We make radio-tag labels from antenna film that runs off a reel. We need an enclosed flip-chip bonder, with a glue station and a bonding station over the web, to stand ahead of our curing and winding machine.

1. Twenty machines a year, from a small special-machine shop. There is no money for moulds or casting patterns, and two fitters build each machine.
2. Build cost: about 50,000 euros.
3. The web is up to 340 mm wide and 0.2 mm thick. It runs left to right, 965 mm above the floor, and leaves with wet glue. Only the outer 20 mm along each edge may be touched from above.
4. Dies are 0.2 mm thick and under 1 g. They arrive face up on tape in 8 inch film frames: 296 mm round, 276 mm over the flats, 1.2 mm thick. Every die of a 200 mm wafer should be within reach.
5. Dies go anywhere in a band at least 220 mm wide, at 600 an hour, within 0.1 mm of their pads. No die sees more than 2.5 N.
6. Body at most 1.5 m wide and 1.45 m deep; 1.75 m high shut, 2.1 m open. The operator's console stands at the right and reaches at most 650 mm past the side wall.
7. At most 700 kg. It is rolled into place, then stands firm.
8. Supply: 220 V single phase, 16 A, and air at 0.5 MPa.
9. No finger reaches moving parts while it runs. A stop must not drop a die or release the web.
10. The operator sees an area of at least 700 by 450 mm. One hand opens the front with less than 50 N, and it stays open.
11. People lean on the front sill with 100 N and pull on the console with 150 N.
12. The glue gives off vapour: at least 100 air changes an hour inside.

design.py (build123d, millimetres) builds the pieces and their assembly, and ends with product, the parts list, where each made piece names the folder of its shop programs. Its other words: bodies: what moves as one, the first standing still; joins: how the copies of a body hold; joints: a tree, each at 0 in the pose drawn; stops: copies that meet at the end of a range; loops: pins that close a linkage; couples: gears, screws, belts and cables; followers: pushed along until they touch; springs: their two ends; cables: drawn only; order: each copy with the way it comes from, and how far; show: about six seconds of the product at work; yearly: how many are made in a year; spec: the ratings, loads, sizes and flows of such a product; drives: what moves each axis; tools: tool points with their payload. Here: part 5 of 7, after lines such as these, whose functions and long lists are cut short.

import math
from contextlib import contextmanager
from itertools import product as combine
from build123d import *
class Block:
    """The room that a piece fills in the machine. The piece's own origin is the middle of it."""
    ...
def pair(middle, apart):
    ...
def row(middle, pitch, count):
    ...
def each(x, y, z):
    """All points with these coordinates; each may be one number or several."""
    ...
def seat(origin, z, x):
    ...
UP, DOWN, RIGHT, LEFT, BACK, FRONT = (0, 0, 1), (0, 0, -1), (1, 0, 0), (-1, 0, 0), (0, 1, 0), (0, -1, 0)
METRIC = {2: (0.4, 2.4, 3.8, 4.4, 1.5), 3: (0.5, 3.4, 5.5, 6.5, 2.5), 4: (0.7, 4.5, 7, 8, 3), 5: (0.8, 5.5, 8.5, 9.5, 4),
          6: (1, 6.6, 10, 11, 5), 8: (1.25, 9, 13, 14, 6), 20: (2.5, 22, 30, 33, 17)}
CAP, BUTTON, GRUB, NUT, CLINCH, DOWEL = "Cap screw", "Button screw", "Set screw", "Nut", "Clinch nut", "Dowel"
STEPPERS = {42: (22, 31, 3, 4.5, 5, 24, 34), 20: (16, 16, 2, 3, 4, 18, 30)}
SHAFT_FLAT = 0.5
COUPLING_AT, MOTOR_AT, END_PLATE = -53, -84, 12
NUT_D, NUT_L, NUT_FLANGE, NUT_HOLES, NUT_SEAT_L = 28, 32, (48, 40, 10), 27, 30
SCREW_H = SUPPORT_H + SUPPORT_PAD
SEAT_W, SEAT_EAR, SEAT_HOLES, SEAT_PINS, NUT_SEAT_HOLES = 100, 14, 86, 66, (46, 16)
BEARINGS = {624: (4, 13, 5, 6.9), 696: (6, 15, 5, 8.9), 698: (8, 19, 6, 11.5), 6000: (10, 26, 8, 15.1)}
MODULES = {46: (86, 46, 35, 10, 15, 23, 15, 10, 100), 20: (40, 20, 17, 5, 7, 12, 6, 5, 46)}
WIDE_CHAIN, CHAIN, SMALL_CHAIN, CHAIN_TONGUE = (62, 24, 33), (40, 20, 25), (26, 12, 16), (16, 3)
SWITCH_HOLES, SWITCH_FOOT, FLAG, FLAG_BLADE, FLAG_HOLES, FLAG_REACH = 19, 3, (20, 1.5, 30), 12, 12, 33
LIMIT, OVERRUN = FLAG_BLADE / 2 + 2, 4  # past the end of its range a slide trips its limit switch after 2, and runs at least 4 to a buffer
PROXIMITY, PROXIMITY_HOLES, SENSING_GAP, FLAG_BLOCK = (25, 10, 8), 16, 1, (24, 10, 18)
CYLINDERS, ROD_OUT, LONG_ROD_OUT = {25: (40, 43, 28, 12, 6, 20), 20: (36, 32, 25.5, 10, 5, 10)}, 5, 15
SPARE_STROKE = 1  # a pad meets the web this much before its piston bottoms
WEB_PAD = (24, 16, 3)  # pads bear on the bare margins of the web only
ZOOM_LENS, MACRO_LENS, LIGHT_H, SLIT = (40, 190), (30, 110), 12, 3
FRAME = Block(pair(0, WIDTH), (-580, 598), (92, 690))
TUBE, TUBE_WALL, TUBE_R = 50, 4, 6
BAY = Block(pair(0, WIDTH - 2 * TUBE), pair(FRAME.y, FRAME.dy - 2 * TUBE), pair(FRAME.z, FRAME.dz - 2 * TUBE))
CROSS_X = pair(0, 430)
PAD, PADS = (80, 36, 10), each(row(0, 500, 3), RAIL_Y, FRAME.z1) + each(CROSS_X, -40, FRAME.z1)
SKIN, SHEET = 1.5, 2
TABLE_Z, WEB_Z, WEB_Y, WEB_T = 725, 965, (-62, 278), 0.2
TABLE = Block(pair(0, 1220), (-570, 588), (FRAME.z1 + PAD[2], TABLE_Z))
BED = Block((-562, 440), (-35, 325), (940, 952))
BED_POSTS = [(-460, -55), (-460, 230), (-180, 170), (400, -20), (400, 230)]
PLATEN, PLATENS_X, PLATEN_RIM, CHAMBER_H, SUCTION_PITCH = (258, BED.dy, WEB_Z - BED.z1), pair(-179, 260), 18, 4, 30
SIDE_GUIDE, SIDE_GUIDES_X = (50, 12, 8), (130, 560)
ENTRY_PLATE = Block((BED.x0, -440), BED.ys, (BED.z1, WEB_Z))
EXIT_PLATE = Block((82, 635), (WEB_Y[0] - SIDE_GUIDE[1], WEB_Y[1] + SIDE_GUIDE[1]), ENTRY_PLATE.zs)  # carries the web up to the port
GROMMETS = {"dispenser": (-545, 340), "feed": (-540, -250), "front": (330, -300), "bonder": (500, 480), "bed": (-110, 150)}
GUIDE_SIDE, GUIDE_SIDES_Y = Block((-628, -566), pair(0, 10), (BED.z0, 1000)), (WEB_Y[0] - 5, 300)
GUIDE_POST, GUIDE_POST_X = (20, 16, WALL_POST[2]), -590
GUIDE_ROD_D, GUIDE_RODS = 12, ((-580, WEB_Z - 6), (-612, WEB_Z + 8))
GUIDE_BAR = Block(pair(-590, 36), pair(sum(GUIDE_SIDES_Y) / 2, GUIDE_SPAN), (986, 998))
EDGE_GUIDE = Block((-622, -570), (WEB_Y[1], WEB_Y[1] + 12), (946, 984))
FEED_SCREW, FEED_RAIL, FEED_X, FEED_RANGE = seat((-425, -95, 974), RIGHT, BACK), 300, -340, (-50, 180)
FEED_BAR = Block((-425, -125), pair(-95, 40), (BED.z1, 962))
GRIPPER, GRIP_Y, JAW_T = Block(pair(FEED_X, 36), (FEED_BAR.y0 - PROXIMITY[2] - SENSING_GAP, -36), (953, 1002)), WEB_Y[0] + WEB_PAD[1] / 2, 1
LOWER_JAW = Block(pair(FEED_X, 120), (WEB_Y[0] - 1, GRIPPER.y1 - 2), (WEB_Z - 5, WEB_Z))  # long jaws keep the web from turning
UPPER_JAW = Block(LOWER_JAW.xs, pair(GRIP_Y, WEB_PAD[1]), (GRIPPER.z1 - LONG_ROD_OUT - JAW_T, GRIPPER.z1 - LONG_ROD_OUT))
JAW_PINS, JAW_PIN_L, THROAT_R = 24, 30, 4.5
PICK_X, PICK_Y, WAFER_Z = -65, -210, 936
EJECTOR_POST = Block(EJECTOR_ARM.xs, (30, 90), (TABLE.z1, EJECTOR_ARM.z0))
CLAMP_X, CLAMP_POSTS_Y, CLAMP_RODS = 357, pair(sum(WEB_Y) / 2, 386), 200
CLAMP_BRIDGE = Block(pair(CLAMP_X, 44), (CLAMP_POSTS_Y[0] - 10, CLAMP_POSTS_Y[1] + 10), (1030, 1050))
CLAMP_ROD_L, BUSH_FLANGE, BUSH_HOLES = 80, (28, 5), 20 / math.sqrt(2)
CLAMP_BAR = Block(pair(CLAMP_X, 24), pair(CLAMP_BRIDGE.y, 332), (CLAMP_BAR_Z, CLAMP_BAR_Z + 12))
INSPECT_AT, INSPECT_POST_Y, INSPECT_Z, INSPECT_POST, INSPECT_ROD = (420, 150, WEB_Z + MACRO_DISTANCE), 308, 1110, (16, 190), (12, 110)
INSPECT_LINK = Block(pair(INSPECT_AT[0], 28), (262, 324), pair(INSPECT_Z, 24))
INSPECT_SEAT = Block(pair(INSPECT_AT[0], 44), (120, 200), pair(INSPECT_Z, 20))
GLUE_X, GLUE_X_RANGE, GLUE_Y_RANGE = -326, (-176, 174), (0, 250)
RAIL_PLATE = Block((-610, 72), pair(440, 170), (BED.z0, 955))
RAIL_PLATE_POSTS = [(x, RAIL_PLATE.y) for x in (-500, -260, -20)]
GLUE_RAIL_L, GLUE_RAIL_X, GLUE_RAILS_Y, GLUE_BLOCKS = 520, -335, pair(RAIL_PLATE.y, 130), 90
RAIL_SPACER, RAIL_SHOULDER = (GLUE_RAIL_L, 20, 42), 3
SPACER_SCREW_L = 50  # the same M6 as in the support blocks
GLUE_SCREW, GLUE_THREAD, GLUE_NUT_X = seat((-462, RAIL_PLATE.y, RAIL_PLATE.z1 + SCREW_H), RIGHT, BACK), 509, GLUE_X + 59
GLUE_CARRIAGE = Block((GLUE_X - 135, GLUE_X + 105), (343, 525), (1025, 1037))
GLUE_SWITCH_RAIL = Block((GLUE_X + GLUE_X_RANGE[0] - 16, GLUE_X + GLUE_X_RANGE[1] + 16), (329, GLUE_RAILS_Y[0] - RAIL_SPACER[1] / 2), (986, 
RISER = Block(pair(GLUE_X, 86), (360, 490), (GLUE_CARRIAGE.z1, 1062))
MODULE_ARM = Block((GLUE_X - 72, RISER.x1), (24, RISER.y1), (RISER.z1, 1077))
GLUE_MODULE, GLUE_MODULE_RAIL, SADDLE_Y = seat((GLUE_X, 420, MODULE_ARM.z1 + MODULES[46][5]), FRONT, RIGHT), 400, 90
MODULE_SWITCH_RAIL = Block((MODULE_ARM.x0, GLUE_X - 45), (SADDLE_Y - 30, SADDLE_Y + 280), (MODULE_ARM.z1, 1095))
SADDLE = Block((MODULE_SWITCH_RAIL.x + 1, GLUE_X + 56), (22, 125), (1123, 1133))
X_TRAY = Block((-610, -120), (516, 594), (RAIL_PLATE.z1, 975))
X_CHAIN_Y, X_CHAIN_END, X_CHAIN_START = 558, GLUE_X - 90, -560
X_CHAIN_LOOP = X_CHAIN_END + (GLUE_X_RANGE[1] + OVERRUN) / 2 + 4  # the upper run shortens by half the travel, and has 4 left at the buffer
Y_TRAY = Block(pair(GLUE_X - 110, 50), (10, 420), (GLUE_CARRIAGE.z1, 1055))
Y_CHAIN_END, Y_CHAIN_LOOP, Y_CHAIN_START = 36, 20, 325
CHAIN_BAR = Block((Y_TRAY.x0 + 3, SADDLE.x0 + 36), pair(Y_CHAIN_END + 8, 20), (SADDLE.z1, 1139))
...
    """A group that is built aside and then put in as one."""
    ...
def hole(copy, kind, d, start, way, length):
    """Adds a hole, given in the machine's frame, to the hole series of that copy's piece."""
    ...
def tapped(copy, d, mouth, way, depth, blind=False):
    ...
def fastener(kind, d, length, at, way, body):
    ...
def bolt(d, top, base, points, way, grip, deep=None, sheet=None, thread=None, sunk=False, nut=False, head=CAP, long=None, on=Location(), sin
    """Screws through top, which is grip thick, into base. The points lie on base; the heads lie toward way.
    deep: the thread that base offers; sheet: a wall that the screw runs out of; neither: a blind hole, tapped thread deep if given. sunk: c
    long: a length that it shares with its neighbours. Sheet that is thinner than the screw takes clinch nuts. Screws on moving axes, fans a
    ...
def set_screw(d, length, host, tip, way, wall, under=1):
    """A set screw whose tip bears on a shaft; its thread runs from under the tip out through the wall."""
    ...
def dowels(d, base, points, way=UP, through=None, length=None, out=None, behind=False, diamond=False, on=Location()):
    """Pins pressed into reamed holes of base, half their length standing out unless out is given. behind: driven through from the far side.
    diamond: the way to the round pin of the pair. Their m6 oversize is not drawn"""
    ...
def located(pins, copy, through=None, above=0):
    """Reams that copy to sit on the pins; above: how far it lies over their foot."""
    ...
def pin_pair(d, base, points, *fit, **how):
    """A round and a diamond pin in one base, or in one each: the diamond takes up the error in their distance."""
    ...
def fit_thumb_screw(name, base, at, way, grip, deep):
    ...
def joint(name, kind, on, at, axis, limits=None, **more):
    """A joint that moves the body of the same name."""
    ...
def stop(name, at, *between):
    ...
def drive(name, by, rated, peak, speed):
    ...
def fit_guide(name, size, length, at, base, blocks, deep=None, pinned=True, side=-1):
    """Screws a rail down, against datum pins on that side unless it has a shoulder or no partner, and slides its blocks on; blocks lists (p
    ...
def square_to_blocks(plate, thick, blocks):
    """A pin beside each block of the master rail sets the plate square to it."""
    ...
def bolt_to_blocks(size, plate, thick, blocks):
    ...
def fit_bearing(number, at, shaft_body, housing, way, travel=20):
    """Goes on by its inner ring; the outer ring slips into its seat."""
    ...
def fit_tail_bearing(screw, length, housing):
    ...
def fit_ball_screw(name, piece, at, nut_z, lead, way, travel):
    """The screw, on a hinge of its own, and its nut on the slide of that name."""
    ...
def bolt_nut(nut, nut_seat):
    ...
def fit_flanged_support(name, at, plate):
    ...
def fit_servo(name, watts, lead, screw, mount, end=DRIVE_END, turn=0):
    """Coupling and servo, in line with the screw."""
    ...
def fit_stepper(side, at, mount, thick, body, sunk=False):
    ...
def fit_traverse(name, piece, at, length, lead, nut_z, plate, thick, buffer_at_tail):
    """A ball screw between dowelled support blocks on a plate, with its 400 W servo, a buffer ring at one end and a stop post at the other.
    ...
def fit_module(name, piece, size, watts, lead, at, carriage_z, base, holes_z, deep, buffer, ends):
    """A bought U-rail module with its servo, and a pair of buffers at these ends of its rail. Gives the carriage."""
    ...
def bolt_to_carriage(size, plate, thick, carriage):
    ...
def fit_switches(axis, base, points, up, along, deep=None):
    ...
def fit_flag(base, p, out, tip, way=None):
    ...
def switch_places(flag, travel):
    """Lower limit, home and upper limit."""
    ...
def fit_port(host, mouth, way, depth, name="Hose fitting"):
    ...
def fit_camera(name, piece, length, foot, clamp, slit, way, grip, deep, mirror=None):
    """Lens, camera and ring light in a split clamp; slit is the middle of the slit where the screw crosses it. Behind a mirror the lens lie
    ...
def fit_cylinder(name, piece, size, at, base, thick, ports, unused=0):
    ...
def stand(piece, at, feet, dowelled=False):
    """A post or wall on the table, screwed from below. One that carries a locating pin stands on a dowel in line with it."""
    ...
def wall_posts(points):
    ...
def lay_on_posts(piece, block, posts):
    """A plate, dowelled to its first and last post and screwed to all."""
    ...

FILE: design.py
def fit_web_path():
    bed = lay_on_posts("Bed", BED, POSTS["bed"])
    plates = [("Entry plate", ENTRY_PLATE), ("Exit plate", EXIT_PLATE), *(("Vacuum platen", Block(pair(x, PLATEN[0]), BED.ys, ENTRY_PLATE.zs)) for x in PLATENS_X)]
    for piece, b in plates:
        xs, ys = ((max(own[0], under[0]) + PLATEN_RIM / 2, min(own[1], under[1]) - PLATEN_RIM / 2) for own, under in ((b.xs, BED.xs), (b.ys, BED.ys)))
        bolt(4, put(piece, b.at), bed, each(xs, ys, b.z0), UP, b.dz, deep=BED.dz, sunk=True)
    for x, y in combine(SIDE_GUIDES_X, pair(EXIT_PLATE.y, EXIT_PLATE.dy - SIDE_GUIDE[1])):
        bolt(4, put("Side guide", Pos(x, y, WEB_Z + SIDE_GUIDE[2] / 2)), "Exit plate-1", each(pair(x, 30), y, WEB_Z), UP, SIDE_GUIDE[2], deep=EXIT_PLATE.dz)
    for x in PLATENS_X:
        fit_port(bed, (x, BED.y, BED.z0), DOWN, BED.dz)
    with bench("infeed guide", UP, 70):
        edge = put("Edge guide", EDGE_GUIDE.at)
        rods = [put("Guide rod", seat((x, GUIDE_BAR.y, z), UP, BACK), way=FRONT, travel=30) for x, z in GUIDE_RODS]
        (x, z), radius = GUIDE_RODS[0], GUIDE_ROD_D / 2
        set_screw(5, 16, edge, (x, EDGE_GUIDE.y, z + radius), UP, EDGE_GUIDE.z1 - z - radius)
        bar, sides = put("Guide bar", GUIDE_BAR.at), []
        for y, end, way in zip(GUIDE_SIDES_Y, GUIDE_BAR.ys, (FRONT, BACK)):
            sides.append(put("Guide side", Pos(0, y, 0) * GUIDE_SIDE.at, way=way))
            bolt(4, sides[-1], bar, each(pair(GUIDE_BAR.x, 22), end, GUIDE_BAR.z), way, GUIDE_SIDE.dy, sunk=True)
            for copy, (x, z) in zip(rods, GUIDE_RODS):
                bolt(4, sides[-1], copy, [(x, end, z)], way, GUIDE_SIDE.dy, sunk=True)
    for side, post, y in zip(sides, POSTS["guide"], GUIDE_SIDES_Y):
        bolt(4, side, post, [(GUIDE_POST_X, y, GUIDE_SIDE.z0)], UP, GUIDE_SIDE.dz, sunk=True)


def fit_gripper(body):
    """The upper jaw slides on two pins and presses two pads, far apart, on the web's margin."""
    g, upper, name = GRIPPER, UPPER_JAW, "web grip"
    frame = put("Gripper body", g.at, body)
    dowels(4, frame, each(pair(FEED_X, JAW_PINS), GRIP_Y, g.z1 - JAW_T), DOWN, JAW_T, JAW_PIN_L, JAW_PIN_L - JAW_T, behind=True)
    jaw = put("Upper jaw", upper.at, name, DOWN, 16, path=[(0, 40, 0)])
    pads = [join("glue", put("Clamp pad", Pos(x, GRIP_Y, upper.z0 - WEB_PAD[2] / 2), name, DOWN), jaw) for x in pair(FEED_X, upper.dx - WEB_PAD[0])]
    piston = fit_cylinder(name, "Gripper", 20, Pos(FEED_X, GRIP_Y, g.z1), frame, None, FRONT, SPARE_STROKE)
    bolt(5, jaw, piston, [(FEED_X, GRIP_Y, upper.z1)], DOWN, upper.dz, deep=8, sunk=True)
    anvil = put("Lower jaw", LOWER_JAW.at, body, BACK)
    bolt(3, frame, anvil, each(pair(FEED_X, JAW_PINS), LOWER_JAW.y1 - 7, LOWER_JAW.z0), DOWN, LOWER_JAW.z0 - g.z0, deep=LOWER_JAW.dz, sunk=3.5)
    stop(name, CYLINDERS[20][5] - SPARE_STROKE, pads[0], anvil)
    fit_flag(frame, (FEED_X, g.y0, g.z1 - 12), FRONT, DOWN)
    return frame


def fit_feed():
    bar = put("Feed bar", FEED_BAR.at)
    bolt(5, bar, "Bed-1", each(row(FEED_BAR.x, 110, 3), FEED_BAR.y, FEED_BAR.z0), UP, FEED_BAR.dz, deep=BED.dz, sunk=True)
    name = joint("web feed", "slide", "frame", (FEED_X, FEED_BAR.y, FEED_BAR.z1), RIGHT, FEED_RANGE)
    carriage = fit_module(name, "Feed module", 20, 100, 6, FEED_SCREW, FEED_X - FEED_BAR.x0, bar, (20, 130, 210, 280), FEED_BAR.dz, "Feed buffer", (0, FEED_RAIL))
    for x in switch_places(FEED_X, FEED_RANGE):
        at = seat((x, FEED_BAR.y0, FEED_BAR.z1 + 9), FRONT, RIGHT)
        SWITCHES.setdefault(name, []).append(put("Proximity switch", at, way=FRONT, travel=20))
        bolt(3, SWITCHES[name][-1], "Feed module-1", each(pair(0, PROXIMITY_HOLES), 0, 0), UP, PROXIMITY[2], deep=MODULES[20][4], sunk=3.5, on=at)
    with bench("gripper", UP, 60):
        gripper = fit_gripper(name)
    bolt_to_carriage(20, gripper, 2 * JAW_T, carriage)


def fit_work_clamp():
    b, name = CLAMP_BRIDGE, "work clamp"
    posts = {y: put("Clamp post", Pos(CLAMP_X, y, (BED.z1 + b.z0) / 2)) for y in CLAMP_POSTS_Y}
    for y, post in posts.items():
        bolt(6, "Bed-1", post, each(pair(CLAMP_X, 26), y, BED.z1), DOWN, BED.dz)
    with bench("clamp bridge", UP, 80):
        bridge = put("Clamp bridge", b.at)
        rods = {}
        for y in pair(b.y, CLAMP_RODS):
            bolt(3, put("Ball bush", Pos(CLAMP_X, y, b.z1)), bridge, each(pair(CLAMP_X, BUSH_HOLES), pair(y, BUSH_HOLES), b.z1), UP, BUSH_FLANGE[1])
            rods[y] = put("Clamp rod", Pos(CLAMP_X, y, CLAMP_BAR.z1), name, DOWN)
        piston = fit_cylinder(name, "Clamp", 25, Pos(CLAMP_X, b.y, b.z1), bridge, b.dz, RIGHT)
        put("Clamp link", Pos(CLAMP_X, b.y, CLAMP_BAR.z1), name, DOWN)
        bar = put("Clamp bar", CLAMP_BAR.at, name, DOWN)
        bolt(6, bar, piston, [(CLAMP_X, b.y, b.z1 - ROD_OUT)], DOWN, b.z1 - ROD_OUT - CLAMP_BAR.z0, deep=12, sunk=True)
        for y, guide in rods.items():
            bolt(3, bar, guide, [(CLAMP_X, y, CLAMP_BAR.z1)], DOWN, CLAMP_BAR.dz, deep=7, sunk=True)
        for y in pair(b.y, CLAMP_BAR.dy - WEB_PAD[1]):  # between them the bar stays 3 above the wet dies
            join("glue", put("Clamp pad", Pos(CLAMP_X, y, CLAMP_BAR.z0 - WEB_PAD[2] / 2), name, DOWN), bar)
    for y, post in posts.items():
        bolt(6, bridge, post, each(pair(CLAMP_X, 26), y, b.z0), UP, b.dz, sunk=True)


def fit_inspection_camera():
    x, link_block, seat_block = INSPECT_AT[0], INSPECT_LINK, INSPECT_SEAT
    post = put("Inspection post", seat((x, INSPECT_POST_Y, BED.z1 + INSPECT_POST[1] / 2), RIGHT, UP))
    bolt(8, "Bed-1", post, [(x, INSPECT_POST_Y, BED.z1)], DOWN, BED.dz)
    link, behind = put("Inspection link", link_block.at), INSPECT_POST_Y + INSPECT_POST[0] / 2
    set_screw(6, 8, link, (x, behind, INSPECT_Z), BACK, link_block.y1 - behind)
    put("Inspection rod", seat((x, (link_block.y0 + seat_block.y1) / 2, INSPECT_Z), UP, BACK), way=FRONT)
    clamp = put("Inspection seat", seat_block.at, way=FRONT)
    for copy, b, y in ((link, link_block, link_block.y0 + 12), (clamp, seat_block, seat_block.y1 - 12)):
        set_screw(5, 8, copy, (x + INSPECT_ROD[0] / 2, y, INSPECT_Z), RIGHT, b.dx / 2 - INSPECT_ROD[0] / 2)
    jaw = (seat_block.dx - SLIT) / 2
    fit_camera("inspection", "Macro lens", MACRO_LENS[1], INSPECT_AT, clamp, (x, seat_block.y0 + 7, seat_block.z0 + 5), RIGHT, jaw, jaw)


def fit_chain(piece, sizes, at, mounts, holes, threads, way, travel=70, **how):
    """A drag chain, screwed by its tongues to the fixed and the moving mount."""
    (_, radius, *runs), bodies = sizes, [BODY_OF[mount] for mount in mounts]
    parts = put(piece, at, bodies[0], way, travel, **how), put(f"{piece} bow", at, bodies[1], None)
    for part, run, z, mount, across, thread in zip(parts, runs, (0, 2 * radius), mounts, holes, threads):
        bolt(3, part, mount, each(-run - CHAIN_TONGUE[0] / 2, across, z), UP, CHAIN_TONGUE[1], head=BUTTON, on=at, **thread)
    CHAINS[piece] = (sizes, at, bodies)


def fit_glue_head(body):
    """Built on the bench: a stepper turns the eccentric, and the spring pulls the slide's roller down on it."""
    b, s, (needle_x, needle_y, _) = HEAD_PLATE, GLUE_SLIDE, NEEDLE
    plate = put("Head plate", b.at, body)
    turn = joint("glue cam", "hinge", body, CAM_AT, RIGHT)
    lift = joint("glue lift", "slide", body, (s.x0, needle_y, NEEDLE_RAIL_Z), UP, (-GLUE_LIFT, 0))
    drive(turn, fit_stepper(42, seat((b.x0, *CAM_AT[1:]), RIGHT, FRONT), plate, b.dx, turn, sunk=True), 0.13, 0.13, 1800)
    cam, flat = put("Glue cam", seat(CAM_AT, RIGHT, BACK), turn, RIGHT), STEPPERS[42][4] / 2 - SHAFT_FLAT
    set_screw(3, 5, cam, point(WHERE[cam], (0, -flat, (CAM_T + CAM_L) / 2)), DOWN, (CAM_D - GLUE_LIFT) / 2 - flat, 0.2)
    blocks = fit_guide("Needle", 9, NEEDLE_RAIL_L, seat((b.x1, needle_y, NEEDLE_RAIL_Z), RIGHT, UP), plate, [(0, lift)], b.dx, pinned=False)
    roller_at = Vector(s.x0, CAM_AT[1], CAM_AT[2] + (GLUE_LIFT + CAM_D + BEARINGS[624][1]) / 2)
    roller = joint("cam roller", "hinge", lift, roller_at, RIGHT)

    def anchor(host, x, z, way, thick):
        tapped(host, 3, (x, GLUE_SPRING_Y, z), -Vector(way), thick)
        return put("Spring post", seat((x, GLUE_SPRING_Y, z), way, BACK), BODY_OF[host], way, 8)

    low = anchor(plate, b.x1, GLUE_SPRING_Z[0], RIGHT, b.dx)
    with bench("glue slide", RIGHT, 30):
        slide = put("Glue slide", s.at, lift)
        high = anchor(slide, s.x0, GLUE_SPRING_Z[1], LEFT, s.dx)
        tapped(slide, 4, roller_at, RIGHT, s.dx)
        at = seat(roller_at - (ROLLER_SPACER + BEARINGS[624][2], 0, 0), RIGHT, BACK)
        put("Roller spacer", seat(roller_at, LEFT, BACK), lift, LEFT)
        put("Inner ring 624", at, lift, LEFT)
        FOLLOWERS.append({"joint": lift, "between": [put("Outer ring 624", at, roller, None), cam], "toward": -1})
        put("Roller screw", at, lift, LEFT, 18)
        fit_flag(slide, (s.x1, SLIDE_LEG_Y + 11, CAMERA_BLOCK.z0 - FLAG_REACH), RIGHT, UP)
        holders = {z: put("Syringe holder", Pos(needle_x, needle_y, z), lift, RIGHT) for z in SYRINGE_HOLDERS_Z}
        for z, holder in holders.items():
            bolt(3, slide, holder, each(s.x1, pair(needle_y, 26), z), LEFT, s.dx, sunk=3.5, thread=6.5)
    bolt_to_blocks(9, slide, s.dx, blocks)
    ends = [((b.x1 + s.x0) / 2, GLUE_SPRING_Y, z + k * SPRING_POST_D / 2) for z, k in zip(GLUE_SPRING_Z, (1, -1))]
    spring = put("Glue spring", Pos(ends[0]), body, BACK, 30)
    SPRINGS.append({"copy": spring, "from": [BODY_OF[low], ends[0]], "to": [BODY_OF[high], ends[1]]})
    rest = Vector(needle_x, needle_y + HEIGHT_SCREW_Y, SYRINGE_HOLDERS_Z[1] + SYRINGE_HOLDER[2] / 2)
    tapped(holders[SYRINGE_HOLDERS_Z[1]], 3, rest, DOWN, SYRINGE_HOLDER[2])
    step([fastener(NUT, 3, 0, rest, UP, lift)], UP, 10)
    step([fastener(CAP, 3, 12, (rest.X, rest.Y, NEEDLE[2] + SYRINGE_FLANGE_Z - 3), UP, lift)], UP, 14)
    join("clamp", put("Syringe", Pos(NEEDLE), lift, UP, 110), *holders.values())
    for z, holder in holders.items():
        at, grip = (needle_x + HOLDER_SCREW_X, needle_y + SLIT / 2, z), SLIT + HOLDER_JAWS[0]
        hole(holder, "clear", METRIC[4][1], at, FRONT, grip)
        fit_thumb_screw("Short thumb screw", holder, at, FRONT, grip, HOLDER_JAWS[1])
    c = CAMERA_BLOCK
    with bench("camera block", UP, 40):
        clamp = put("Camera block", c.at, body)
        fit_switches(lift, clamp, [(s.x1 + FLAG[1] / 2, SLIDE_LEG_Y + 11, c.z0)], DOWN, BACK, c.dz)
    bolt(4, plate, clamp, each(c.x0, (32, 62), c.z), LEFT, b.dx, sunk=True)
    jaw = c.y1 - GLUE_CAMERA[1] - SLIT / 2
    fit_camera("glue", "Macro lens", MACRO_LENS[1], GLUE_CAMERA, clamp, (c.x1 - 5, GLUE_CAMERA[1], c.z), BACK, jaw, jaw)
    return plate


def fit_dispenser():
    base, c = lay_on_posts("Rail plate", RAIL_PLATE, POSTS["dispenser"]), GLUE_CARRIAGE
    across = joint("dispenser x", "slide", "frame", (GLUE_X, RAIL_PLATE.y, c.z0), RIGHT, GLUE_X_RANGE, after={"bonder x": BOND_X_RANGE[1], "camera y": LOOK_RANGE[1]})
    tray = put("Traverse chain tray", X_TRAY.at)
    bolt(3, tray, base, each(row(X_TRAY.x, 150, 4), X_TRAY.y0 + 5, X_TRAY.z0), UP, SHEET, deep=RAIL_PLATE.dz)
    blocks, spacers = [], []
    for y in GLUE_RAILS_Y:
        pins = pin_pair(6, base, each(pair(GLUE_RAIL_X, 300), y, RAIL_PLATE.z1), through=RAIL_PLATE.dz)
        spacers.append(located(pins, put("Rail spacer", Pos(GLUE_RAIL_X, y, RAIL_PLATE.z1 + RAIL_SPACER[2] / 2))))
        bolt(6, spacers[-1], base, each(tuple(GLUE_RAIL_X + x for x in (-210, -90, 90, 210)), y, RAIL_PLATE.z1), UP, RAIL_SPACER[2], deep=RAIL_PLATE.dz, sunk=True, long=SPACER_SCREW_L)
        blocks += fit_guide("Dispenser", 15, GLUE_RAIL_L, Pos(GLUE_RAIL_X, y, RAIL_PLATE.z1 + RAIL_SPACER[2]), spacers[-1], [(x, across) for x in pair(GLUE_X - GLUE_RAIL_X, GLUE_BLOCKS)], pinned=False)
    r = GLUE_SWITCH_RAIL
    switch_rail = put("Traverse switch rail", r.at, way=FRONT)
    bolt(4, switch_rail, spacers[0], each(pair(GLUE_RAIL_X, 300), r.y1, r.z), FRONT, r.dy, sunk=True)
    fit_switches(across, switch_rail, each(tuple(GLUE_X + x for x in (GLUE_X_RANGE[0] - LIMIT, GLUE_X_RANGE[0] + 50, GLUE_ZONE, GLUE_X_RANGE[1] + LIMIT)), c.y0 - FLAG[1] / 2, r.z1), UP, RIGHT, r.dz)
    nut_seat = fit_traverse(across, "Dispenser", GLUE_SCREW, GLUE_THREAD, 20, GLUE_NUT_X - GLUE_SCREW.position.X, base, RAIL_PLATE.dz, buffer_at_tail=False)
    carriage = put("Dispenser carriage", c.at, across)
    square_to_blocks(carriage, c.dz, blocks[:2])
    bolt_to_blocks(15, carriage, c.dz, blocks)
    bolt(5, carriage, nut_seat, each(pair(0, NUT_SEAT_HOLES[0]), SCREW_H, pair(NUT_SEAT_L / 2, NUT_SEAT_HOLES[1])), BACK, c.dz, sunk=True, thread=13, on=WHERE[nut_seat])
    fit_flag(carriage, (GLUE_X, c.y0, c.z), FRONT, DOWN)
    fit_chain("Dispenser X chain", DISPENSER_X_CHAIN, Pos(X_CHAIN_LOOP, X_CHAIN_Y, X_TRAY.z0 + SHEET), (tray, carriage), [pair(0, 40)] * 2,
              ({"sheet": SHEET}, {"deep": c.dz}), UP, X_TRAY.dz, path=[(0, 80, 0)])
    riser, arm = put("Riser", RISER.at, across), put("Module arm", MODULE_ARM.at, across)
    bolt(8, [arm, riser], carriage, each(pair(GLUE_X, 30), pair(RISER.y, 100), c.z1), UP, RISER.dz + MODULE_ARM.dz, deep=c.dz, sunk=True)
    along = joint("dispenser y", "slide", across, (GLUE_X, SADDLE_Y, SADDLE.z0), BACK, GLUE_Y_RANGE)
    slider = fit_module(along, "Cross module", 46, 200, 10, GLUE_MODULE, GLUE_MODULE.position.Y - SADDLE_Y, arm, (32, 135, 255, 387), MODULE_ARM.dz, "Cross buffer", [0])
    r = MODULE_SWITCH_RAIL
    switch_rail = put("Module switch rail", r.at, across)
    bolt(4, switch_rail, arm, each(r.x, pair(r.y, r.dy - 16), r.z0), UP, r.dz, deep=MODULE_ARM.dz, sunk=True)
    fit_switches(along, switch_rail, each(r.x, switch_places(SADDLE_Y, GLUE_Y_RANGE), r.z1), UP, BACK)
    with bench("glue head", RIGHT, 50, path=[(0, 0, 200)]):
        plate = fit_glue_head(along)
        saddle = put("Saddle", SADDLE.at, along)
        bolt(4, saddle, plate, each(HEAD_PLATE.x, (40, 54), SADDLE.z0), UP, SADDLE.dz)
    bolt_to_carriage(46, saddle, SADDLE.dz, slider)
    fit_flag(saddle, (SADDLE.x0, SADDLE_Y, SADDLE.z), LEFT, DOWN)
    bar, tray = put("Chain bar", CHAIN_BAR.at, along), put("Cross chain tray", Y_TRAY.at, across, LEFT)
    bolt(4, bar, saddle, each(pair(SADDLE.x0 + 18, 20), CHAIN_BAR.y, SADDLE.z1), UP, CHAIN_BAR.dz, deep=SADDLE.dz)
    bolt(4, tray, carriage, each(pair(Y_TRAY.x, 24), (368, 408), c.z1), UP, SHEET, deep=c.dz, head=BUTTON)
    fit_chain("Dispenser Y chain", DISPENSER_Y_CHAIN, seat((Y_TRAY.x, Y_CHAIN_LOOP, Y_TRAY.z0 + SHEET), UP, FRONT), (tray, bar), [pair(0, 20)] * 2,
              ({"sheet": SHEET}, {"deep": CHAIN_BAR.dz}), UP)


def fit_flipper(deck):
    """Hangs under the deck's nose. Vacuum reaches the nozzle through the gallery, the hollow shaft and the flip body."""
    s, m, b, wide = SHAFT_SEAT, FLIP_MOTOR_SEAT, FLIP_BODY, BEARINGS[698][2]
    name = joint("flipper", "hinge", "frame", (PICK_X, FLIP_Y, FLIP_Z), LEFT, (0, 180))

    def on_axis(x, way=RIGHT):
        return seat((x, FLIP_Y, FLIP_Z), way, BACK)

    fit_switches(name, deck, [(s.x1 + VANE_X, FLIP_Y, DECK.z0)], DOWN, BACK)
    with bench("flipper", DOWN, 60):
        housing = put("Shaft seat", s.at)
        fit_port(housing, (s.x, s.y0, FLIP_Z), FRONT, s.dy / 2 - 3)
        for x, inward in zip(s.xs, (RIGHT, LEFT)):
            floor = on_axis(x, inward) * Pos(0, 0, wide + BEARING_RELIEF[1])
            put("Shaft seal", floor * Pos(0, 0, SEAL_SEAT[1] / 2), way=-Vector(inward), travel=15)  # greased
            join("glue", put("Seal washer", floor * Pos(0, 0, -SEAL_WASHER[2]), way=-Vector(inward), travel=15), housing)
        with bench("flip shaft", LEFT, 110):
            shaft = put("Flip shaft", seat((s.x0, FLIP_Y, FLIP_Z), RIGHT, DOWN), name)
            join("press", shaft, fit_bearing(698, on_axis(s.x0), name, housing, LEFT, 30))
        join("press", shaft, fit_bearing(698, on_axis(s.x1, LEFT), name, housing, RIGHT, 75))
        ring = put("Sensing ring", on_axis(s.x1 + VANE_X + 1, LEFT), name, RIGHT, 70)
        set_screw(3, 4, ring, (s.x1 + 6, FLIP_Y - FLIP_SHAFT / 2, FLIP_Z), FRONT, 4)
        hub = join("clamp", put("Coupling 5x8", on_axis(FLIP_COUPLING_X), name, RIGHT), shaft)
        plate = put("Stop plate", STOP_PLATE.at, way=LEFT)
        bolt(3, plate, housing, each(s.x0, pair(FLIP_Y, STOP_HOLES), s.z0 + 4.5), LEFT, STOP_PLATE.dx)
        put("Shaft spacer", on_axis(b.x1), name, LEFT, 30)
        put("Shaft seal", on_axis(b.x1 - SEAL_SEAT[1] / 2), name, LEFT, 20)
        body = put("Flip body", b.at, name, LEFT)
        set_screw(4, 4, body, (s.x0 + sum(FLIP_FLAT[1]) / 2, FLIP_Y, FLIP_Z + FLIP_FLAT[0]), UP, b.dz / 2 - FLIP_FLAT[0])
        set_screw(4, 4, body, (PICK_X, b.y0 + 4, FLIP_Z), FRONT, 4, 0.5)  # the plug; both set screws go in with thread sealant
        tapped(body, 4, (PICK_X, PICK_Y, b.z0), UP, b.dz / 2 - 1.5)
        hole(body, "pilot", 3.3, (PICK_X, PICK_Y, b.z0), UP, b.dz / 2 + 2)
        put("Flip nozzle", Pos(FLIP_TIP), name, DOWN, 10)
    bolt(4, deck, housing, each(pair(s.x, 22), pair(FLIP_Y, 26), DECK.z0), UP, DECK.dz, sunk=True)
    with bench("flip motor", RIGHT, 30):
        mount = put("Flip motor seat", m.at)
        motor = fit_stepper(42, on_axis(m.x1, LEFT), mount, m.dx, name, sunk=True)
    bolt(4, deck, mount, each(m.x, FLIP_SEAT_SCREWS_Y, DECK.z0), UP, DECK.dz, sunk=True, thread=7.5)
    join("clamp", motor[1], hub)
    drive(name, motor, 0.13, 0.13, 900)
    for end in (0, 180):
        stop(name, end, body, plate)


def fit_die_camera(deck):
    """Measures the die on the bond nozzle from below, after the handover."""
    c, (x, y, z) = DIE_LENS_CLAMP, MIRROR_AT
    with bench("die camera", DOWN, 60):
        clamp = put("Die lens clamp", c.at)
        fit_camera("die", "Macro lens", MACRO_LENS[1], (x + MIRROR / 2 + MIRROR_NECK, y, z), clamp, (c.x, c.y1 - 6, z), UP, c.z1 - z - SLIT / 2, z - c.z0 - SLIT / 2, MIRROR_AT)
    bolt(4, deck, clamp, each(c.x, (c.y0 + 7, y + 7), DECK.z0), UP, DECK.dz - DECK_STEP, sunk=True, thread=7.5)


def fit_bond_head(lift):
    """A belt turns the hollow spindle; its tip gives way in a preloaded ball spline, against the spring that sets the bond force."""
    b, (x, y, z), wide = HEAD_BLOCK, NOZZLE_AT, BEARINGS[696][2]
    turn = joint("nozzle turn", "hinge", lift, (x, y, b.z0), UP, (-180, 180))
    rotor = joint("nozzle motor", "hinge", lift, (x, y + BELT_CENTRES, b.z1), UP)
    give = joint("nozzle give", "slide", turn, NOZZLE_AT, UP, (0, NOZZLE_GIVE))
    carriage, block = put("Lift carriage", LIFT_CARRIAGE.at, lift), put("Head block", b.at, lift, LEFT)
    bolt(4, carriage, block, each(b.x1, pair(y, 14), pair(b.z, 16)), RIGHT, LIFT_CARRIAGE.dx, sunk=True)
    put("Bearing sleeve", Pos(x, y, b.z0 + wide), lift, UP, b.dz)  # the shoulder of both outer rings
    set_screw(3, 6, block, (x - BEARING_SLEEVE[1] / 2, y, b.z), LEFT, x - b.x0 - BEARING_SLEEVE[1] / 2, 0.3)
    with bench("spindle", DOWN, 60):
        spindle = put("Spindle", Pos(x, y, b.z0), turn)
        join("press", spindle, fit_bearing(696, Pos(x, y, b.z0), turn, block, UP, SPINDLE_L))
    join("press", spindle, fit_bearing(696, Pos(x, y, b.z1 - wide), turn, block, UP, 25))
    motor = fit_stepper(20, Pos(x, y + BELT_CENTRES, b.z1 - HEAD_EAR_T), block, HEAD_EAR_T, rotor)
    drive(turn, motor, 0.023, 0.023, 720)
    wheels = put("Motor pulley", Pos(x, y + BELT_CENTRES, b.z1), rotor, UP, 20), put("Spindle pulley", Pos(x, y, b.z1), turn, UP, 25)
    flat = STEPPERS[20][4] / 2 - SHAFT_FLAT
    set_screw(3, 4, wheels[0], (x, y + BELT_CENTRES + flat, b.z1 + 4.5), BACK, 7 - flat, 0.2)
    set_screw(3, 4, wheels[1], (x, y - 3, b.z1 + 4.5), FRONT, 4, 0.5)
    belt = put("Belt", seat((x, y + BELT_CENTRES / 2, b.z1 + BELT_Z), UP, BACK), lift, in_place="wound")  # endless: it goes on together with both pulleys
    COUPLES.append({"follows": rotor, "drive": turn, "between": list(wheels), "belt": belt})
    join("press", put("Rotary union", Pos(x, y, b.z0 + SPINDLE_L), turn, UP, 10), spindle)  # its collet grips the spindle, and its hose end stands still
    nose, collar = b.z0 - SPINDLE_NOSE[1], z + NOZZLE_L + TIP_COLLAR[1]
    socket, keyway = z + NOZZLE_L + TIP_HOLDER_L - SPLINE_SOCKET, SPLINE_NUT[0] / 2 - SPLINE_KEYWAY[1]
    with bench("tip", DOWN, 40):
        nut, shaft = put("Spline nut", Pos(x, y, nose), turn), put("Spline shaft", Pos(x, y, socket), give, None)
        SPRINGS.append({"copy": put("Tip spring", Pos(x, y, collar), turn, DOWN), "from": [turn, (x, y, nose)], "to": [give, (x, y, collar)]})
        holder = join("glue", put("Tip holder", Pos(x, y, z + NOZZLE_L), give, DOWN), shaft)  # retaining compound, which also seals it
        set_screw(2, 3, holder, (x - SPLINE_FLAT, y, socket + TIP_SCREW_Z), LEFT, TIP_COLLAR[0] / 2 - SPLINE_FLAT, 0)
    set_screw(2, 3, spindle, (x - keyway, y, nose + SPLINE_NUT[1] / 2), LEFT, SPINDLE_NOSE[0] / 2 - keyway, 0)  # tight in the nut's keyway
    stop(give, 0, shaft, nut)
    stop(give, NOZZLE_GIVE, holder, nut)
    tapped(holder, 3, (x, y, z + NOZZLE_L), UP, socket - z - NOZZLE_L)
    put("Bond nozzle", Pos(NOZZLE_AT), give, DOWN, 10)
    return carriage

def fit_lift_housing(body, lift):
    w, s, n, screw_x = Z_WALL, Z_SIDE, LIFT_NUT_SEAT, LIFT_SCREW.position.X
    wall, blocks = put("Lift wall", w.at, body), []
    for y in pair(BOND_Y, LIFT_RAILS):
        blocks += fit_guide("Lift", "9 wide", LIFT_RAIL_L, seat((w.x0, y, LIFT_RAIL_Z), LEFT, UP), wall, [(n.z - LIFT_RAIL_Z, lift)], w.dx)
    join("glue", put("Bumper", seat((w.x, BOND_Y, Z_WINDOW[1][0]), DOWN, RIGHT), body, travel=10), wall)
    heights = (LIFT_SCREW.position.Z + END_PLATE / 2, w.z1 - END_PLATE / 2)
    pins = [pin_pair(4, wall, each(w.x1, pair(BOND_Y, 50), z), RIGHT, w.dx) for z in heights]
    with bench("lift drive", RIGHT, 60):
        screw, nut = fit_ball_screw(lift, "Lift", LIFT_SCREW, LIFT_SCREW.position.Z - n.z1, 2, UP, 60)
        nut_seat = put("Lift nut seat", n.at, lift, DOWN, 100)
        bolt_nut(nut, nut_seat)
        fit_flag(nut_seat, (n.x1, w.y1 - s.dy - FLAG_REACH, n.z), RIGHT, BACK)
        buffer = put("End buffer", LIFT_SCREW, body)
        shelves = [located(pins[0], put("Lift support plate", Pos(screw_x, BOND_Y, heights[0]), body))]
        join("glue", buffer, fit_flanged_support(lift, LIFT_SCREW, shelves[0]))
    shelves.append(located(pins[1], put("Lift motor plate", Pos(screw_x, BOND_Y, heights[1]), body, RIGHT)))
    for shelf in shelves:
        bolt(5, wall, shelf, each(w.x1, pair(BOND_Y, 70), WHERE[shelf].position.Z), LEFT, w.dx, sunk=True)
    fit_servo(lift, 100, 2, screw, shelves[1])
    front, rear = pair(BOND_Y, w.dy - s.dy)
    sides = {front: put("Lift side", Pos(0, front, 0) * s.at, body, FRONT)}
    with bench("lift switches", BACK, 40):
        sides[rear] = put("Lift side", Pos(0, rear, 0) * s.at, body)
        fit_switches(lift, sides[rear], each(n.x1 + FLAG[1] / 2, w.y1 - s.dy, (n.z + LIMIT, n.z - BOND_LIFT - LOW_LIMIT)), FRONT, UP, s.dy)
    floor, cover = put("Lift floor", Z_FLOOR.at, body, RIGHT), put("Lift cover", Pos(0, BOND_Y, 0) * s.at, body, RIGHT)
    for y, side in sides.items():
        bolt(4, wall, side, each(w.x1, y, row(1235, 70, 3)), LEFT, w.dx)
        bolt(3, floor, side, each(pair(s.x, 60), y, s.z0), DOWN, Z_FLOOR.dz, sunk=True)
        bolt(3, cover, side, each(s.x1, y, (s.z0 + 20, Z_KNEE - 16)), RIGHT, SKIN, head=BUTTON)
    return wall, floor, blocks, nut_seat


def fit_beam(body, lower):
    """Two screws side by side in the box beam: one for the bond head, one for the travelling camera."""
    head = joint("bonder y", "slide", body, (BEAM.x, BOND_Y, HEAD_CARRIAGE.z0), BACK, BOND_Y_RANGE, after={"camera y": LOOK_RANGE[1]})
    look = joint("camera y", "slide", body, (BEAM.x, LOOK_Y, HEAD_CARRIAGE.z0), BACK, LOOK_RANGE, after={"bonder y": BOND_Y_RANGE[0]})
    riders = [(y - BEAM_RAIL_Y, head) for y in pair(BOND_Y, HEAD_BLOCKS)] + [(LOOK_Y - BEAM_RAIL_Y, look)]
    blocks = [block for x, outside in zip(BEAM_RAILS_X, (1, -1)) for block in fit_guide("Beam", 12, BEAM_RAIL_L, seat((x, BEAM_RAIL_Y, BEAM.z0), UP, BACK), lower, riders, LOWER_PLATE.dz, side=outside)]
    axes = ((head, "Head", HEAD_CARRIAGE, HEAD_NUT_SEAT, BEAM_SCREWS_X[0], 10, 200), (look, "Camera", LOOK_CARRIAGE, LOOK_NUT_SEAT, BEAM_SCREWS_X[1], 20, 100))
    screws, shoulder, flags = {}, BEAM.y1 - END_PLATE, {head: BOND_Y, look: LOOK_FLAG_Y}
    for name, piece, c, n, x, lead, _ in axes:
        carriage = put(f"{piece} carriage", c.at, name)
        bolt_to_blocks(12, carriage, c.dz, [block for block in blocks if BODY_OF[block] == name])
        fit_flag(carriage, (HEAD_CARRIAGE.x1, flags[name], c.z), RIGHT, UP)
    plates = {FRONT: ("Beam front plate", BEAM.y0 + END_PLATE / 2), BACK: ("Beam rear plate", shoulder + END_PLATE / 2)}
    pins = {y: pin_pair(5, lower, each(pair(BEAM.x, 90), y, BEAM.z0), through=LOWER_PLATE.dz) for y in (plates[FRONT][1], plates[BACK][1], BEAM_MOTOR_PLATE.y)}
    with bench("beam screws", UP, 80):
        for name, piece, c, n, x, lead, _ in axes:
            at = seat((x, shoulder, BEAM_SCREW_Z), FRONT, RIGHT)
            with bench(f"{name} drive", UP, 60):
                screws[name], nut = fit_ball_screw(name, piece, at, shoulder - n.y1, lead, UP, 60)
                bolt_nut(nut, put(f"{piece} nut seat", n.at, name, FRONT, n.y1 - BEAM.y0 + 30))
        buffers = [put("End buffer", WHERE[screw], body, BACK) for screw in screws.values()]
        ends = {way: located(pins[y], put(piece, Pos(BEAM.x, y, BEAM.z), body, way)) for way, (piece, y) in plates.items()}
        for (name, screw), buffer in zip(screws.items(), buffers):
            join("glue", buffer, fit_flanged_support(name, WHERE[screw], ends[BACK]))
            fit_tail_bearing(screw, BEAM_THREAD, ends[FRONT])
    for way, end in ends.items():
        bolt(5, end, lower, each(pair(BEAM.x, 126), plates[way][1], BEAM.z0), UP, BEAM.dz, deep=LOWER_PLATE.dz, sunk=True)
    for name, piece, c, n, x, *_ in axes:
        feet = each(pair(x, 48), n.y, n.z0) + each(HEAD_FLANGE.x, pair(n.y, HEAD_BLOCKS), n.z0) * (name == head)
        bolt(4, f"{piece} nut seat-1", f"{piece} carriage-1", feet, UP, n.dz, deep=c.dz, sunk=True)
    for host, y, way in ((ends[FRONT], BEAM.y0 + END_PLATE, BACK), ("Camera carriage-1", LOOK_CARRIAGE.y0, FRONT)):
        step_after(host, [join("glue", enter("Bumper", seat((BEAM.x, y, HEAD_CARRIAGE.z), -Vector(way), RIGHT), BODY_OF[host]), host)], way, 5)
    mount = located(pins[BEAM_MOTOR_PLATE.y], put("Beam motor plate", BEAM_MOTOR_PLATE.at, body))
    bolt(6, mount, lower, each(pair(BEAM.x, 126), BEAM_MOTOR_PLATE.y, BEAM.z0), UP, BEAM_MOTOR_PLATE.dz, deep=LOWER_PLATE.dz, sunk=True)
    for name, *_, lead, watts in axes:
        fit_servo(name, watts, lead, screws[name], mount)
    spacer = put("Chain seat", CHAIN_SEAT.at, look)
    bolt(3, spacer, "Camera carriage-1", [(CHAIN_SEAT.x, CHAIN_SEAT.y, CHAIN_SEAT.z0)], UP, CHAIN_SEAT.dz, deep=LOOK_CARRIAGE.dz, sunk=True)
    fit_chain("Camera chain", CAMERA_CHAIN, seat((CHAIN_SEAT.x, LOOK_CHAIN_LOOP, BEAM.z0), UP, BACK), (lower, spacer), [pair(0, 17)] * 2,
              ({"deep": LOWER_PLATE.dz}, {"deep": CHAIN_SEAT.dz}), RIGHT)
    r = BEAM_SWITCH_RAIL
    with bench("beam lid", UP, 60):
        switch_rail = put("Beam switch rail", r.at, body)
        front, rear = flags[head] + BOND_Y_RANGE[0], flags[look] + LOOK_RANGE[1]  # each carriage has its limit and home where the other cannot come
        fit_switches("beam", switch_rail, each(HEAD_CARRIAGE.x1 + FLAG[1] / 2, (front - LIMIT, front + 50, rear - 30, rear + LIMIT), r.z0), DOWN, BACK)
        upper, duct = put("Upper plate", UPPER_PLATE.at, body), put("Duct plate", DUCT_PLATE.at, body)
        bolt(4, [duct, upper], switch_rail, each(r.x0 + 7, row(-20, 105, 3), r.z1), UP, UPPER_PLATE.dz + SHEET, head=BUTTON)
    for end in ends.values():
        bolt(5, upper, end, each(row(BEAM.x, 51, 3), WHERE[end].position.Y, BEAM.z1), UP, UPPER_PLATE.dz, sunk=True)
    return head, look, duct


def fit_chain_post(base, x, y, z, **thread):
    post = put("Chain post", Pos(x + CHAIN_POST[0] / 2, y - CHAIN_TONGUE[0] / 2, z + CHAIN_POST[2] / 2), BODY_OF[base])
    bolt(4, post, base, each(0, pair(0, 24), -CHAIN_POST[2] / 2), UP, CHAIN_POST[2], on=WHERE[post], **thread)
    return post


def fit_fixed_camera(deck):
    w, m, c = CAMERA_WALL, CAMERA_MOUNT, FIXED_CLAMP
    with bench("fixed camera", FRONT, 100):
        mount = put("Camera mount", m.at)
        clamp = put("Fixed lens clamp", c.at, way=LEFT)
        bolt(4, mount, clamp, each(m.x0, pair(m.y, 24), c.z), RIGHT, m.dx, sunk=True)
        walls = {y: put("Camera wall", Pos(0, y, 0) * w.at, way=RIGHT) for y in CAMERA_WALLS_Y}
        for y, wall in walls.items():
            bolt(4, mount, wall, each(m.x1, y, pair(w.z, 110)), LEFT, m.dx)
        jaw = c.y1 - PICK_Y - SLIT / 2
        fit_camera("wafer", "Zoom lens", ZOOM_LENS[1], (PICK_X, PICK_Y, FIXED_LENS_Z), clamp, (c.x0 + 6, PICK_Y, c.z), FRONT, jaw, jaw)
    for y, wall in reversed(walls.items()):
        bolt(5, deck, wall, each((35, 70), y, DECK.z1), DOWN, DECK.dz)
    cover = put("Cable cover", CABLE_COVER.at, way=FRONT)
    bolt(4, cover, deck, each(pair(CABLE_COVER.x, 80), DECK.y0, DECK.z), FRONT, SKIN, head=BUTTON)


def fit_travelling_camera(body):
    s, c = LOOK_SIDE, LOOK_CLAMP
    with bench("travelling camera", UP, 100):
        side, clamp = put("Camera side", s.at, body), put("Travelling lens clamp", c.at, body, LEFT)
        bolt(4, side, clamp, each(s.x0, pair(c.y, 41), c.z), RIGHT, s.dx)
        jaw = (c.dy - SLIT) / 2
        fit_camera("web", "Zoom lens", ZOOM_LENS[1], LOOK_CAMERA, clamp, (c.x0 + 6, c.y, c.z), FRONT, jaw, jaw)
        bolt(4, put("Camera shield", LOOK_SHIELD.at, body, FRONT), side, each(s.x, s.y0, pair(s.z, 120)), FRONT, LOOK_SHIELD.dy, head=BUTTON)
    bolt(4, side, "Camera carriage-1", each(s.x1, row(LOOK_Y, 13, 3), LOOK_CARRIAGE.z), LEFT, s.dx)


def fit_bonder():
    pins = pin_pair(6, ["Rear wall-1", "Front wall-1"], [(b.x, b.y, b.z1) for b in (REAR_WALL, FRONT_WALL)])
    across = joint("bonder x", "slide", "frame", (BEAM.x, BOND_RAILS_Y[0], LOWER_PLATE.z0), RIGHT, BOND_X_RANGE)
    shelf = lay_on_posts("Shelf", SHELF, POSTS["shelf"])
    nut_seat = fit_traverse(across, "Bonder", BOND_SCREW, BOND_THREAD, 10, BOND_SCREW.position.X - BOND_NUT_X, shelf, SHELF.dz, buffer_at_tail=True)
    spacer = put("Nut spacer", WHERE[nut_seat], across)
    with bench("deck", UP, 120):
        deck = located(pins, put("Deck", DECK.at), DECK.dz)
        fit_flipper(deck)
        fit_die_camera(deck)
    for wall, (_, points) in DECK_WALLS.items():
        bolt(8, deck, f"{wall}-1", points, UP, DECK.dz, sunk=True)
    riders = [(x - DECK.x, across) for x in pair(BEAM.x, BOND_BLOCKS)]
    blocks = [block for y in BOND_RAILS_Y for block in fit_guide("Bonder", 15, BOND_RAIL_L, Pos(DECK.x, y, DECK.z1), deck, riders)]
    flag_x = BEAM.x1 - 25
    fit_switches(across, deck, each(tuple(sorted((*switch_places(flag_x, BOND_X_RANGE), flag_x + BOND_PARK))), BEAM.y0 - FLAG[1] / 2, DECK.z1), UP, RIGHT)
    with bench("lower plate", UP, 60):
        b = CHAIN_BRACKET
        lower, bracket = put("Lower plate", LOWER_PLATE.at, across), put("Chain bracket", b.at, across, DOWN)
        bolt(4, bracket, lower, each(pair(b.x, 24), (b.y0 + 10, LOWER_PLATE.y1 - 10), b.z1), DOWN, b.dz, deep=LOWER_PLATE.dz, head=BUTTON)
    square_to_blocks(lower, LOWER_PLATE.dz, blocks[:2])
    bolt_to_blocks(15, lower, LOWER_PLATE.dz, blocks)
    bolt(5, [lower, spacer], nut_seat, each(pair(0, NUT_SEAT_HOLES[0]), SCREW_H, pair(NUT_SEAT_L / 2, NUT_SEAT_HOLES[1])), BACK, BEAM.z0 - SHELF.z1 - 2 * SCREW_H, sunk=True, thread=13, on=WHERE[nut_seat])
    fit_flag(lower, (flag_x, BEAM.y0, LOWER_PLATE.z), FRONT, DOWN)
    head, look, duct = fit_beam(across, lower)
    lift = joint("bonder z", "slide", head, (LIFT_CARRIAGE.x1, BOND_Y, LIFT_NUT_SEAT.z), UP, (-BOND_LIFT, 0), after={"nozzle give": NOZZLE_GIVE})  # the web pushes the tip in
    f = HEAD_FLANGE
    pins = pin_pair(4, "Head nut seat-1", each(f.x0, pair(BOND_Y, 30), f.z), LEFT)
    with bench("lift housing", LEFT, 130):
        wall, floor, blocks, lift_nut_seat = fit_lift_housing(head, lift)
    located(pins, wall, Z_WALL.dx)
    bolt(5, wall, "Head nut seat-1", each(f.x0, pair(BOND_Y, 66), f.z + 12), LEFT, Z_WALL.dx, deep=f.dx, sunk=True)
    bolt(5, wall, "Head nut seat-1", each(f.x0, pair(BOND_Y, 16), f.z - 12), LEFT, Z_WALL.dx, sunk=True)
    bolt(4, wall, "Head carriage-1", each(f.x0, row(BOND_Y, 36, 3), HEAD_CARRIAGE.z), LEFT, Z_WALL.dx)
    fit_switches("gap", "Camera carriage-1", [(Z_WALL.x0 - FLAG[1] / 2, GAP_SWITCH_Y, LOOK_CARRIAGE.z1)], UP, BACK, LOOK_CARRIAGE.dz)
    fit_flag(wall, (Z_WALL.x0, GAP_SWITCH_Y - GAP_TRIP + 5 - FLAG[2], LOOK_CARRIAGE.z1 + 13), LEFT, BACK)
    with bench("bond head", LEFT, 40):
        carriage = fit_bond_head(lift)
    bolt_to_blocks("9 wide", carriage, LIFT_CARRIAGE.dx, blocks)
    bolt(4, carriage, lift_nut_seat, each(LIFT_CARRIAGE.x1, pair(BOND_Y, 12), pair(LIFT_NUT_SEAT.z, 16)), LEFT, LIFT_CARRIAGE.dx, sunk=True)
    fit_travelling_camera(look)
    fit_fixed_camera(deck)
    posts = fit_chain_post(duct, HEAD_CHAIN_X[0], HEAD_CHAIN_ENDS[0], DUCT_PLATE.z1, sheet=SHEET), fit_chain_post(floor, HEAD_CHAIN_X[1], HEAD_CHAIN_ENDS[1], Z_FLOOR.z1, deep=Z_FLOOR.dz + 0.5)
    fit_chain("Bonder Y chain", BONDER_Y_CHAIN, seat((HEAD_CHAIN_X[0], HEAD_CHAIN_LOOP, DUCT_PLATE.z1 + 3 + CHAIN[0] / 2), LEFT, BACK), posts, (pair(4, 12), pair(-5, 12)),
              [{"deep": CHAIN_POST[0]}] * 2, UP)
    fit_chain("Bonder X chain", BONDER_X_CHAIN, Pos(BOND_CHAIN_LOOP, BOND_CHAIN_Y, SHELF.z1), (shelf, bracket), [pair(0, 40)] * 2, ({}, {"sheet": b.dz}), BACK)


def fit_electrics():
    def on_plate(x, z):
        return seat((x, BACKPLATE.y0, z), FRONT, RIGHT)

    brackets = {x: put("Backplate bracket", Pos(x, 0, 0) * PLATE_BRACKET.at, way=DOWN) for x in CROSS_X}
    for k, (x, bracket) in enumerate(brackets.items()):
        bolt(4, bracket, f"Cross rail-{5 + k}", each(pair(x, 20), PLATE_BRACKET.y0 + 10, BAY.z1), DOWN, BACKPLATE_T, sheet=TUBE_WALL)
    with bench("backplate", BACK, 600):
        plate = put("Backplate", BACKPLATE.at)
        for piece, size, xs, z in (("Servo drive", SERVO_DRIVE, SERVO_DRIVES_X, UPPER_ROW), ("Stepper driver", STEP_DRIVER, STEP_DRIVERS_X, UPPER_ROW),
                                   ("Coil driver", STEP_DRIVER, [COIL_DRIVER_X], UPPER_ROW), ("Vision PC", VISION_PC, [VISION_PC_X], UPPER_ROW), ("Mains filter", MAINS_FILTER, [MAINS_FILTER_X], LOWER_ROW)):
            for at in (on_plate(x, z) for x in xs):
                bolt(4, put(piece, at, way=FRONT), plate, each(0, pair(0, size[1] + 16), 0), UP, 3, sheet=BACKPLATE_T, on=at)
        for piece, at, thick in (("DIN rail", on_plate(DIN_RAIL_X, LOWER_ROW), 1), ("Wiring duct", on_plate(0, DUCT_Z), 2)):
            bolt(4, put(piece, at, way=FRONT), plate, each(row(0, 420, 3), 0, 0), UP, thick, sheet=BACKPLATE_T, head=BUTTON, on=at)
        for piece, (xs, _) in DIN_UNITS.items():
            for x, _, z in each(xs, 0, LOWER_ROW):
                join("snap", put(piece, on_plate(x, z), way=FRONT), "DIN rail-1")
        at = on_plate(BOARD_X, UPPER_ROW)
        posts = [put("Standoff", at * Pos(p), way=FRONT) for p in each(pair(0, BOARD_HOLES[0]), pair(0, BOARD_HOLES[1]), 0)]
        board = put("Distribution board", at * Pos(0, 0, STANDOFF_H), way=FRONT)
        for post in posts:
            tapped(plate, 3, WHERE[post].position, BACK, BACKPLATE_T)
            bolt(3, board, post, [(0, 0, STANDOFF_H)], UP, BOARD[2], deep=6, on=WHERE[post])
    for k, x in enumerate(CROSS_X):
        bolt(4, "Cabinet floor-1", f"Cross rail-{3 + k}", each(x, pair(FRAME.y, 900), BAY.z0), UP, SHEET, sheet=TUBE_WALL, head=BUTTON, singly=True)
        bolt(4, [plate, "Cabinet floor-1"], f"Cross rail-{3 + k}", each(pair(x, 20), BACKPLATE.y1 - 10, BAY.z0), UP, BACKPLATE_T + SHEET, sheet=TUBE_WALL)
        bolt(4, brackets[x], plate, each(pair(x, BRACKET_SCREWS[0]), BACKPLATE.y0, BRACKET_SCREWS[1]), FRONT, BACKPLATE_T, sheet=BACKPLATE_T)


def fit_table():
    """All posts and walls are screwed on from below before the plate goes on the frame."""
    with bench("table", UP, 60):
        table = put("Table plate", TABLE.at)
        POSTS.update(bed=wall_posts(BED_POSTS), dispenser=wall_posts(RAIL_PLATE_POSTS), shelf=wall_posts(SHELF_POSTS))
        POSTS["guide"] = [stand("Guide post", Pos(GUIDE_POST_X, y, TABLE.z1 + GUIDE_POST[2] / 2), [(GUIDE_POST_X, y)]) for y in GUIDE_SIDES_Y]
        stand("Ejector post", EJECTOR_POST.at, each(PICK_X, pair(EJECTOR_POST.y, 36), 0))
        for piece, (block, points) in DECK_WALLS.items():
            stand(piece, block.at, points, block is not ANGLE_SUPPORT)
        for x, y in GROMMETS.values():
            join("snap", put("Grommet", Pos(x, y, TABLE.z1)), table)
    for n, (x, y, _) in enumerate(PADS, 1):
        bolt(8, table, f"Table pad-{n}", [(x, y, TABLE.z0)], UP, TABLE.dz, deep=PAD[2], sunk=True)  # shims on the pads level the plate
    b = MANIFOLD
    bolt(4, put("Valve manifold", Pos(b.x, b.y, b.z0)), table, each(pair(b.x, b.dx - 12), pair(b.y, 40), b.z0), UP, 20)
    bolt(4, put("Filter regulator", Pos(REGULATOR_AT)), table, each(pair(0, 54), 0, 0), UP, 4, on=Pos(REGULATOR_AT))
    bolt(4, put("Dump valve", Pos(DUMP_VALVE_AT)), table, each(pair(0, DUMP_VALVE[0] + 14), pair(0, 36), 0), UP, 4, on=Pos(DUMP_VALVE_AT))


# ---------------------------------------------------------------- Cables and hoses
TAKEN = {}


def next_free(name):
    TAKEN[name] = TAKEN.get(name, -1) + 1
    return TAKEN[name]


def cable(kind, *way):
    """Runs along corner points; a body's name says what carries the points after it. A fourth figure is the radius of that bend."""
    (d, finish), body, corners = kind, "frame", []
    for item in way:
        if isinstance(item, str):
            body = item
        else:
            x, y, z, *radius = item
            corners.append((body, Vector(x, y, z), radius[0] if radius else CABLE_BEND * d))
    runs = [b[1] - a[1] for a, b in zip(corners, corners[1:])]
    through = [(corners[0][0], corners[0][1], runs[0])]
    for (body, p, radius), into, out in zip(corners[1:], runs, runs[1:]):
        back = min(radius * math.tan(math.radians(into.get_angle(out)) / 2), (p - through[-1][1]).length - 0.3, out.length * (0.95 if out is runs[-1] else 0.6))
        through += [(body, p - into.normalized() * back, into), (body, p + out.normalized() * back, out)] if back > 1 else [(body, p, into.normalized() + out.normalized())]
    through.append((corners[-1][0], corners[-1][1], runs[-1]))
    CABLES.append({"d": d, "finish": finish, "through": [[body, listed(p), listed(way.normalized())] for body, p, way in through]})


def plug(copy, at, way, lead=25):
    """The last straight into a socket, given in the piece's own frame."""
    return [BODY_OF[copy], point(WHERE[copy], Vector(at) + Vector(way) * lead), point(WHERE[copy], at)]


def earth_stud(host, at, way, lead=25):
    """Welded on before the coat. Gives the last straight of its wire."""
    stud = join("weld", enter("Earth stud", Plane(origin=at, z_dir=way).location, BODY_OF[host]), host)
    step_after(host, [stud], way, 20)
    return plug(stud, (0, 0, 16), UP, lead)


def away(straight):
    return [straight[0], *straight[:0:-1]]


def lane(name, *points):
    """The next free place in a bundle; no two cables share one, whichever way the bundle runs."""
    j, i = divmod(next_free(name), 5)
    return [Vector(p) + Vector(i - 2, j - 2, (i + j) % 5 - 2) * LANE_PITCH for p in points]


def terminal(copy):
    wide, high, deep = CASES[copy.rpartition("-")[0]]
    across = max(1, int(0.6 * wide // 12))
    j, i = divmod(next_free(copy), across)
    return point(WHERE[copy], (12 * (i - (across - 1) / 2), 3 + 6 * j - 0.375 * high, deep + 8))


def outlet():
    return point(WHERE["Distribution board-1"], Vector(BOARD_OUTLETS[next_free("board")]) + (0, 0, BOARD[2]))


def wire(kind, start, end):
    """From terminal to terminal through the wiring duct."""
    (_, y, z), front = lane("duct", (0, BACKPLATE.y0 - DUCT[2] / 2, DUCT_Z))[0], TRUNK_Y + 25
    in_duct = [(start.X, front, z), (start.X, y, z), (end.X, y, z), (end.X, front, z)] if abs(start.X - end.X) > 50 else []
    cable(kind, start, (start.X, front, start.Z), *in_duct, (end.X, front, end.Z), end)


def trunk(start, grommet, top, *onward):
    """From a terminal in the cabinet up through a grommet in the table to that height, and on in the same bundle."""
    x, y = GROMMETS[grommet]
    under = [(x, TRUNK_Y, OVERPASS_Z), (x, y, OVERPASS_Z)] if y > TRUNK_Y else [(x, y, TRUNK_Z)]
    way = lane(grommet, (x, TRUNK_Y, TRUNK_Z), *under, (x, y, top), *onward)
    return [start, (start.X, way[0].Y, start.Z), (start.X, way[0].Y, way[0].Z), *way]


def in_chain(piece):
    """The next free place in a drag chain: its bodies, way in, bow and way out."""
    ((wide, high, _), radius, fixed_run, moving_run), at, bodies = CHAINS[piece]
    across = {WIDE_CHAIN[0]: 7, CHAIN[0]: 5, SMALL_CHAIN[0]: 3}[wide]
    layer, k = divmod(next_free(piece), across)
    y, z = (k - (across - 1) / 2) * LANE_PITCH, high / 2 + LANE_PITCH * (layer - 0.5 * (wide == WIDE_CHAIN[0]))
    bow, lead = radius + high / 2 - z, CHAIN_TONGUE[0] / 8
    return [bodies[0], point(at, (-fixed_run - lead, y, z)), bodies[1], (*point(at, (bow, y, z)), bow - 0.5), (*point(at, (bow, y, z + 2 * bow)), bow - 0.5), point(at, (-moving_run - lead, y, z + 2 * bow))]


def onto(way, order, goal):
    """Leads a way on to the first point of goal in square moves along the axes named; the last move is straight."""
    here, there = Vector(way[-1]), Vector(next(p for p in goal if not isinstance(p, str)))
    way = list(way)
    for axis in order:
        here = Vector(*(t if name == axis else h for name, h, t in zip("xyz", here, there)))
        way.append(here)
    if (here - there).length < 0.01:
        way.pop()
    return [*way, *goal]


def to_dispenser(start):
    return onto(trunk(start, "dispenser", TABLE_RUN_Z, (DISPENSER_RISE_X, GROMMETS["dispenser"][1], TABLE_RUN_Z)), "yz", in_chain("Dispenser X chain"))


def to_glue_head(start):
    way, chain = to_dispenser(start), in_chain("Dispenser Y chain")
    out = way[-1]
    return [*way, (chain[1].X - 14, out.Y, out.Z), (chain[1].X - 14, GLUE_CARRIAGE.y1 - 10, out.Z), (chain[1].X, Y_TRAY.y1 + 10, chain[1].Z), *chain, chain[-1] + (0, 40 + chain[-1].X - Y_TRAY.x, 0),
            Vector(chain[-1].X, chain[-1].Y + 40 + chain[-1].X - Y_TRAY.x, OVER_MOTORS_Z + 10)]


def to_beam(start):
    x, y = GROMMETS["bonder"][0], BOND_CHAIN_Y + 10
    way = onto(trunk(start, "bonder", TABLE_RUN_Z, (x, y, TABLE_RUN_Z), (BONDER_RISE_X, y, TABLE_RUN_Z)), "z", in_chain("Bonder X chain"))
    return [*way, Vector(BEAM_RISE_X, way[-1].Y, way[-1].Z)]


def along_beam(start, turn_y, low):
    """Forward under the duct plate, and down to where it turns back into a chain."""
    way, (j, i) = to_beam(start), divmod(next_free("beam"), 4)
    x, z = UNDER_DUCT[0] + (i - 1.5) * LANE_PITCH, UNDER_DUCT[1] - j * LANE_PITCH
    return onto(way, "zx", [Vector(x, turn_y + 110, z), Vector(x, turn_y + 30, low), Vector(x, turn_y, low)])


def to_lift(start):
    way = onto(along_beam(start, BEAM_TURN_Y, BEAM_SCREW_Z), "z", in_chain("Bonder Y chain"))
    return [*way[:-1], Vector(way[-1].X, LIFT_RISE_Y, way[-1].Z)]
